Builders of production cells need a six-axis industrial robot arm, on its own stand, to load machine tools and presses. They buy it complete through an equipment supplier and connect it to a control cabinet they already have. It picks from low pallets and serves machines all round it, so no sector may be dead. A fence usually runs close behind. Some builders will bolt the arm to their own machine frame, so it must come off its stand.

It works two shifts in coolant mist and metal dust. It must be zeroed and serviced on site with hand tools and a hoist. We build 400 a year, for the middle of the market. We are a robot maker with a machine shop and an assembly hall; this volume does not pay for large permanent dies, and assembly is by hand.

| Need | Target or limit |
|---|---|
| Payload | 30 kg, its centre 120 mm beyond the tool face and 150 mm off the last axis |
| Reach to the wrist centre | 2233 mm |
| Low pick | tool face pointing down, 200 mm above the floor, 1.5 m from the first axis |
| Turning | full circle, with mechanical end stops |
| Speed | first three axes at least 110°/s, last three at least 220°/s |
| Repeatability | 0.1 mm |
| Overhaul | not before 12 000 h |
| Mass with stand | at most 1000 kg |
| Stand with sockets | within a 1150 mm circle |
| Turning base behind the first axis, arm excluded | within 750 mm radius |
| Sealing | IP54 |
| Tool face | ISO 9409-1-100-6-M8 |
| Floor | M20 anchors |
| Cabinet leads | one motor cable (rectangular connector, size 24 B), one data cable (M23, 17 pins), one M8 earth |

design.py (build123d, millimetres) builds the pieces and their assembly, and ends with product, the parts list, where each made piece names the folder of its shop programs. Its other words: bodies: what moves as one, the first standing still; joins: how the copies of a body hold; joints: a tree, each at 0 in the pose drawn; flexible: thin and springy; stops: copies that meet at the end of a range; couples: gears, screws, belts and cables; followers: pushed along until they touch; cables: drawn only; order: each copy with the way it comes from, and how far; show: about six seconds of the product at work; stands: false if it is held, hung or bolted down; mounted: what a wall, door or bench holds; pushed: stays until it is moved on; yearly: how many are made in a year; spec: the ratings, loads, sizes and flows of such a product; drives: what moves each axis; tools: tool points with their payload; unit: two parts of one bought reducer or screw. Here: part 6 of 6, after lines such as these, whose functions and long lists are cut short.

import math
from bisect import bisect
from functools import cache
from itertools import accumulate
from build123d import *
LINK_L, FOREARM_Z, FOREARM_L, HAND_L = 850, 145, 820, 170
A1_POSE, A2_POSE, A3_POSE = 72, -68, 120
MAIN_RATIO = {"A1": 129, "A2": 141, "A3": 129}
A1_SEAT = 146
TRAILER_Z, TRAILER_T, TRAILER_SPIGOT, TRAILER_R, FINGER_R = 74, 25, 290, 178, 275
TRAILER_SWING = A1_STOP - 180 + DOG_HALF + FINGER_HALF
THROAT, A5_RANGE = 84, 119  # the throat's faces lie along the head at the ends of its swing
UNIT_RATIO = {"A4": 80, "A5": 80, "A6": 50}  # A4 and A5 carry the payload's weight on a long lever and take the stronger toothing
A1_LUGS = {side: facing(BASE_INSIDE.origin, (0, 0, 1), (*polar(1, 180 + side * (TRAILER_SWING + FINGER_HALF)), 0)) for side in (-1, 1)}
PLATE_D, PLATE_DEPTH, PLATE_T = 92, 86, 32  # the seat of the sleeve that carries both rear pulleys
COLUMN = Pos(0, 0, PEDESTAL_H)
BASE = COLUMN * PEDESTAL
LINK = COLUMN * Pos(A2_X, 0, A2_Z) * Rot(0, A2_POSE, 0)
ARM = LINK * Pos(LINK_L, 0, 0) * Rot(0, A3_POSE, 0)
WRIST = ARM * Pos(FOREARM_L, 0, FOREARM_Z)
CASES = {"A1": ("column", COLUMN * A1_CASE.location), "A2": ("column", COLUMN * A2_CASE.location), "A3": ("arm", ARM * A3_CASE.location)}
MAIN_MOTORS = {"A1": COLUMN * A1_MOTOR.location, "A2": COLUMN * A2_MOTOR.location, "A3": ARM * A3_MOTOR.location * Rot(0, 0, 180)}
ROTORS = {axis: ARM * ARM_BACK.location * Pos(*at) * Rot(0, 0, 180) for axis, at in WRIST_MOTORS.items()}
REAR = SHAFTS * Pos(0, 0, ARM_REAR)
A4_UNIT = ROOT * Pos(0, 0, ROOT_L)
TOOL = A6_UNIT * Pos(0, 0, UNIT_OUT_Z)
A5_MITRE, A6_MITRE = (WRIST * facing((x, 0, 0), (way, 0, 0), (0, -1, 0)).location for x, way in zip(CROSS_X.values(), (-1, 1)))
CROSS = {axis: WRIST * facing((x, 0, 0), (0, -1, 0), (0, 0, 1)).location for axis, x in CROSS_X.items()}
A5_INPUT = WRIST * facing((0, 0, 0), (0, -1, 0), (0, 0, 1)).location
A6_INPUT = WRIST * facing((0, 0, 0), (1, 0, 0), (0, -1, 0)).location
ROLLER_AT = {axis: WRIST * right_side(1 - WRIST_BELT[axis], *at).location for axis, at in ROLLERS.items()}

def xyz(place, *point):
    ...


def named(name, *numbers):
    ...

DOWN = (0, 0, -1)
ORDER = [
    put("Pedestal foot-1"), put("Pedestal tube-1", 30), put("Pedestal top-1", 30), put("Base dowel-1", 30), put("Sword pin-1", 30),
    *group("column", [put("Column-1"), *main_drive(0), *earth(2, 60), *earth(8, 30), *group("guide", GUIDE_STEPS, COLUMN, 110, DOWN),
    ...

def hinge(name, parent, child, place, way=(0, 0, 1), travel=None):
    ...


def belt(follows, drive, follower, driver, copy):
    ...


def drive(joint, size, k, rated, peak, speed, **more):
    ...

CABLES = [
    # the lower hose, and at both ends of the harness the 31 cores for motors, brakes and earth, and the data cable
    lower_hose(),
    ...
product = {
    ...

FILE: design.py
    # The ranges are the controller's; the buffers of A1, A2, A3 and A5 stand just beyond them. With the elbow folded it must also keep the wrist off the pedestal.
    "joints": [
        hinge("A1", "base", "column", COLUMN * Pos(0, 0, A1_SEAT), travel=[-185 - A1_POSE, 185 - A1_POSE]),
        hinge("A2", "column", "link arm", LINK, (0, 1, 0), [-135 - A2_POSE, 75 - A2_POSE]),
        hinge("A3", "link arm", "arm", ARM, (0, 1, 0), [-120 - A3_POSE, 158 - A3_POSE]),
        hinge("A4", "arm", "fork", A4_UNIT, travel=[-350, 350]),
        hinge("A5", "fork", "head", WRIST, (0, 1, 0), [-A5_RANGE, A5_RANGE]),
        hinge("A6", "head", "flange", TOOL, travel=[-350, 350]),
        hinge("trailing ring", "base", "trailing ring", BASE * Pos(0, 0, TRAILER_Z), travel=[-TRAILER_SWING, TRAILER_SWING]),
        *(hinge(f"{axis} rotor", CASES[axis][0], f"{axis} rotor", place) for axis, place in MAIN_MOTORS.items()),
        hinge("A4 rotor", "arm", "A4 rotor", ROTORS["A4"], DOWN),
        hinge("A5 rotor", "arm", "A5 rotor", ROTORS["A5"], DOWN),
        hinge("A4 shaft", "arm", "A4 shaft", REAR * Pos(0, 0, PLATE_DEPTH)),
        hinge("A5 shaft", "fork", "A5 shaft", A5_MITRE, DOWN),
        hinge("A6 shaft", "fork", "A6 shaft", A6_MITRE),
        *(hinge(f"{axis} cross", "fork", f"{axis} cross", place) for axis, place in CROSS.items()),
        hinge("A5 input", "head", "A5 input", A5_INPUT),
        hinge("A6 hollow", "head", "A6 hollow", A5_INPUT),
        hinge("A6 input", "head", "A6 input", A6_INPUT),
        *(hinge(f"{axis} roller", "fork", f"{axis} roller", place) for axis, place in ROLLER_AT.items()),
    ],
    "followers": [{"joint": "trailing ring", "between": ["Trailing ring-1", "Column-1"], "pushed": True}],
    "stops": [{"joint": "trailing ring", "at": side * TRAILER_SWING, "between": ["Trailing ring-1", buffer]} for side, buffer in zip(A1_LUGS, named("Crash buffer"))],
    # A4 also turns the A5 and A6 shafts against the fork, and A5 the A6 gears against the head; the controller makes up for it, these ratios leave it out
    "couples": [
        {"follows": "A1 rotor", "drive": "A1", "ratio": -MAIN_RATIO["A1"], "between": ["Input gear-1", "Reducer output-1"], "unit": True},
        {"follows": "A2 rotor", "drive": "A2", "ratio": MAIN_RATIO["A2"], "between": ["Input gear-2", "Reducer output-2"], "unit": True},
        {"follows": "A3 rotor", "drive": "A3", "ratio": -MAIN_RATIO["A3"], "between": ["Long input gear-1", "Reducer output-3"], "unit": True},
        {"follows": "A4 shaft", "drive": "A4", "ratio": -UNIT_RATIO["A4"], "between": ["A4 wave generator-1", "A4 unit output-1"], "unit": True},
        belt("A4 rotor", "A4 shaft", "Motor pulley-1", "A4 tube pulley-1", "A4 motor belt-1"),
        {"follows": "A5 input", "drive": "A5", "ratio": -UNIT_RATIO["A5"], "between": ["Wave generator-1", "Wrist unit output-1"], "unit": True},
        belt("A5 cross", "A5 input", "Cross pulley-1", "A5 input pulley-1", "A5 wrist belt-1"),
        {"follows": "A5 shaft", "drive": "A5 cross", "ratio": 1, "between": ["Hollow mitre gear-1", "Mitre gear-1"]},
        belt("A5 rotor", "A5 shaft", "A5 motor pulley-1", "A5 tube pulley-1", "A5 motor belt-1"),
        {"follows": "A6 input", "drive": "A6", "ratio": -UNIT_RATIO["A6"], "between": ["A6 wave generator-1", "A6 unit output-1"], "unit": True},
        {"follows": "A6 hollow", "drive": "A6 input", "ratio": -1, "between": ["Hollow mitre gear-2", "Mitre gear-3"]},
        belt("A6 cross", "A6 hollow", "Cross pulley-2", "A6 pulley shaft-1", "A6 wrist belt-1"),
        {"follows": "A6 shaft", "drive": "A6 cross", "ratio": -1, "between": ["Mitre gear-4", "Mitre gear-2"]},
        belt("A6 roller", "A6 cross", "Tension roller-1", "Cross pulley-2", "A6 wrist belt-1"),
        belt("A5 roller", "A5 cross", "Tension roller-2", "Cross pulley-1", "A5 wrist belt-1"),
    ],
    # No more than motor torque x ratio x 0.85 (0.7 in the wrist), and within the reducer's limit.
    # A main motor gives 27 N m at standstill and 15.5 at full speed. At A2 that is 3240 and 1860 N m; the rated 2630 holds without end up to 55 degrees a second.
    # The A6 motor turns with A5 as well as with A4
    "drives": [
        drive("A1", "Main", 1, 2400, 6000, 140), drive("A2", "Main", 2, 2630, 6600, 126), drive("A3", "Main", 3, 2400, 6000, 140),
        drive("A4", "Wrist", 1, 140, 280, 260), drive("A5", "Wrist", 2, 140, 280, 245, **{"with": "A4"}), drive("A6", "Wrist", 3, 100, 280, 322, **{"with": "A4"}),
    ],
    "tools": [{"on": "Tool flange-1", "at": xyz(WRIST, HAND_L, 0, 0), "payload_kg": 30}],
    # Supply, from the cabinet (left out) through the two sockets of the junction box:
    #   600 V inverter outputs, on the motor socket: A1 to A3 40 A peak (2.5 mm2), A4 to A6 12 A peak (1 mm2); each motor's power lead reaches it
    #     through the terminal block, A1 and A2 by the upper conduit, A3 to A6 by the conduit through the link arm
    #   24 V brake outputs, on the motor socket: 1.3 A for each main motor, 0.6 A for each wrist motor, two cores in its power lead; the brakes close without power
    #   24 V 0.3 A, on the data socket: through the data cable the resolver board in the column's box, which makes 5 V and 3.3 V, excites the six resolvers and reads them and the six temperature sensors (resolver leads)
    #   protective earth: from the stud on the lid through a core of the harness to each power lead, and to lugs on junction box, base frame, column box, column, link arm and arm housing;
    #     a second lead, of 10 mm2, crosses A1 from the base frame to the column;
    #     the pedestal is bonded to the base frame by the six bolts and their bare, machined faces
    # The cabinet holds the breakers; its inverters limit each motor's current and trip on its temperature sensor.
    # The stop buttons, on pendant and cabinet, cut the inverters' and the brakes' outputs there.
    "cables": CABLES,
    "order": ORDER,
    "stands": False,
    "mounted": ["Pedestal foot-1"],
    "show": [
        {"move": {"A2": 42, "A3": -38, "A5": 34}, "seconds": 1},
        {"move": {"A2": -20, "A3": -45, "A5": 70, "A6": 90}, "seconds": 1},
        {"move": {"A1": -110, "A3": -85, "A4": 180, "A5": -55}, "seconds": 1.4},
        {"move": {"A2": 35, "A3": -45, "A4": 0, "A5": 48, "A6": -180}, "seconds": 1.3},
        {"move": {"A1": 0, "A2": 0, "A3": 0, "A5": 0, "A6": 0}, "seconds": 1.4},
    ],
    "spec": {"grams": 890000, "mates": [["Tool flange-1", "PCD 100"]]},
}
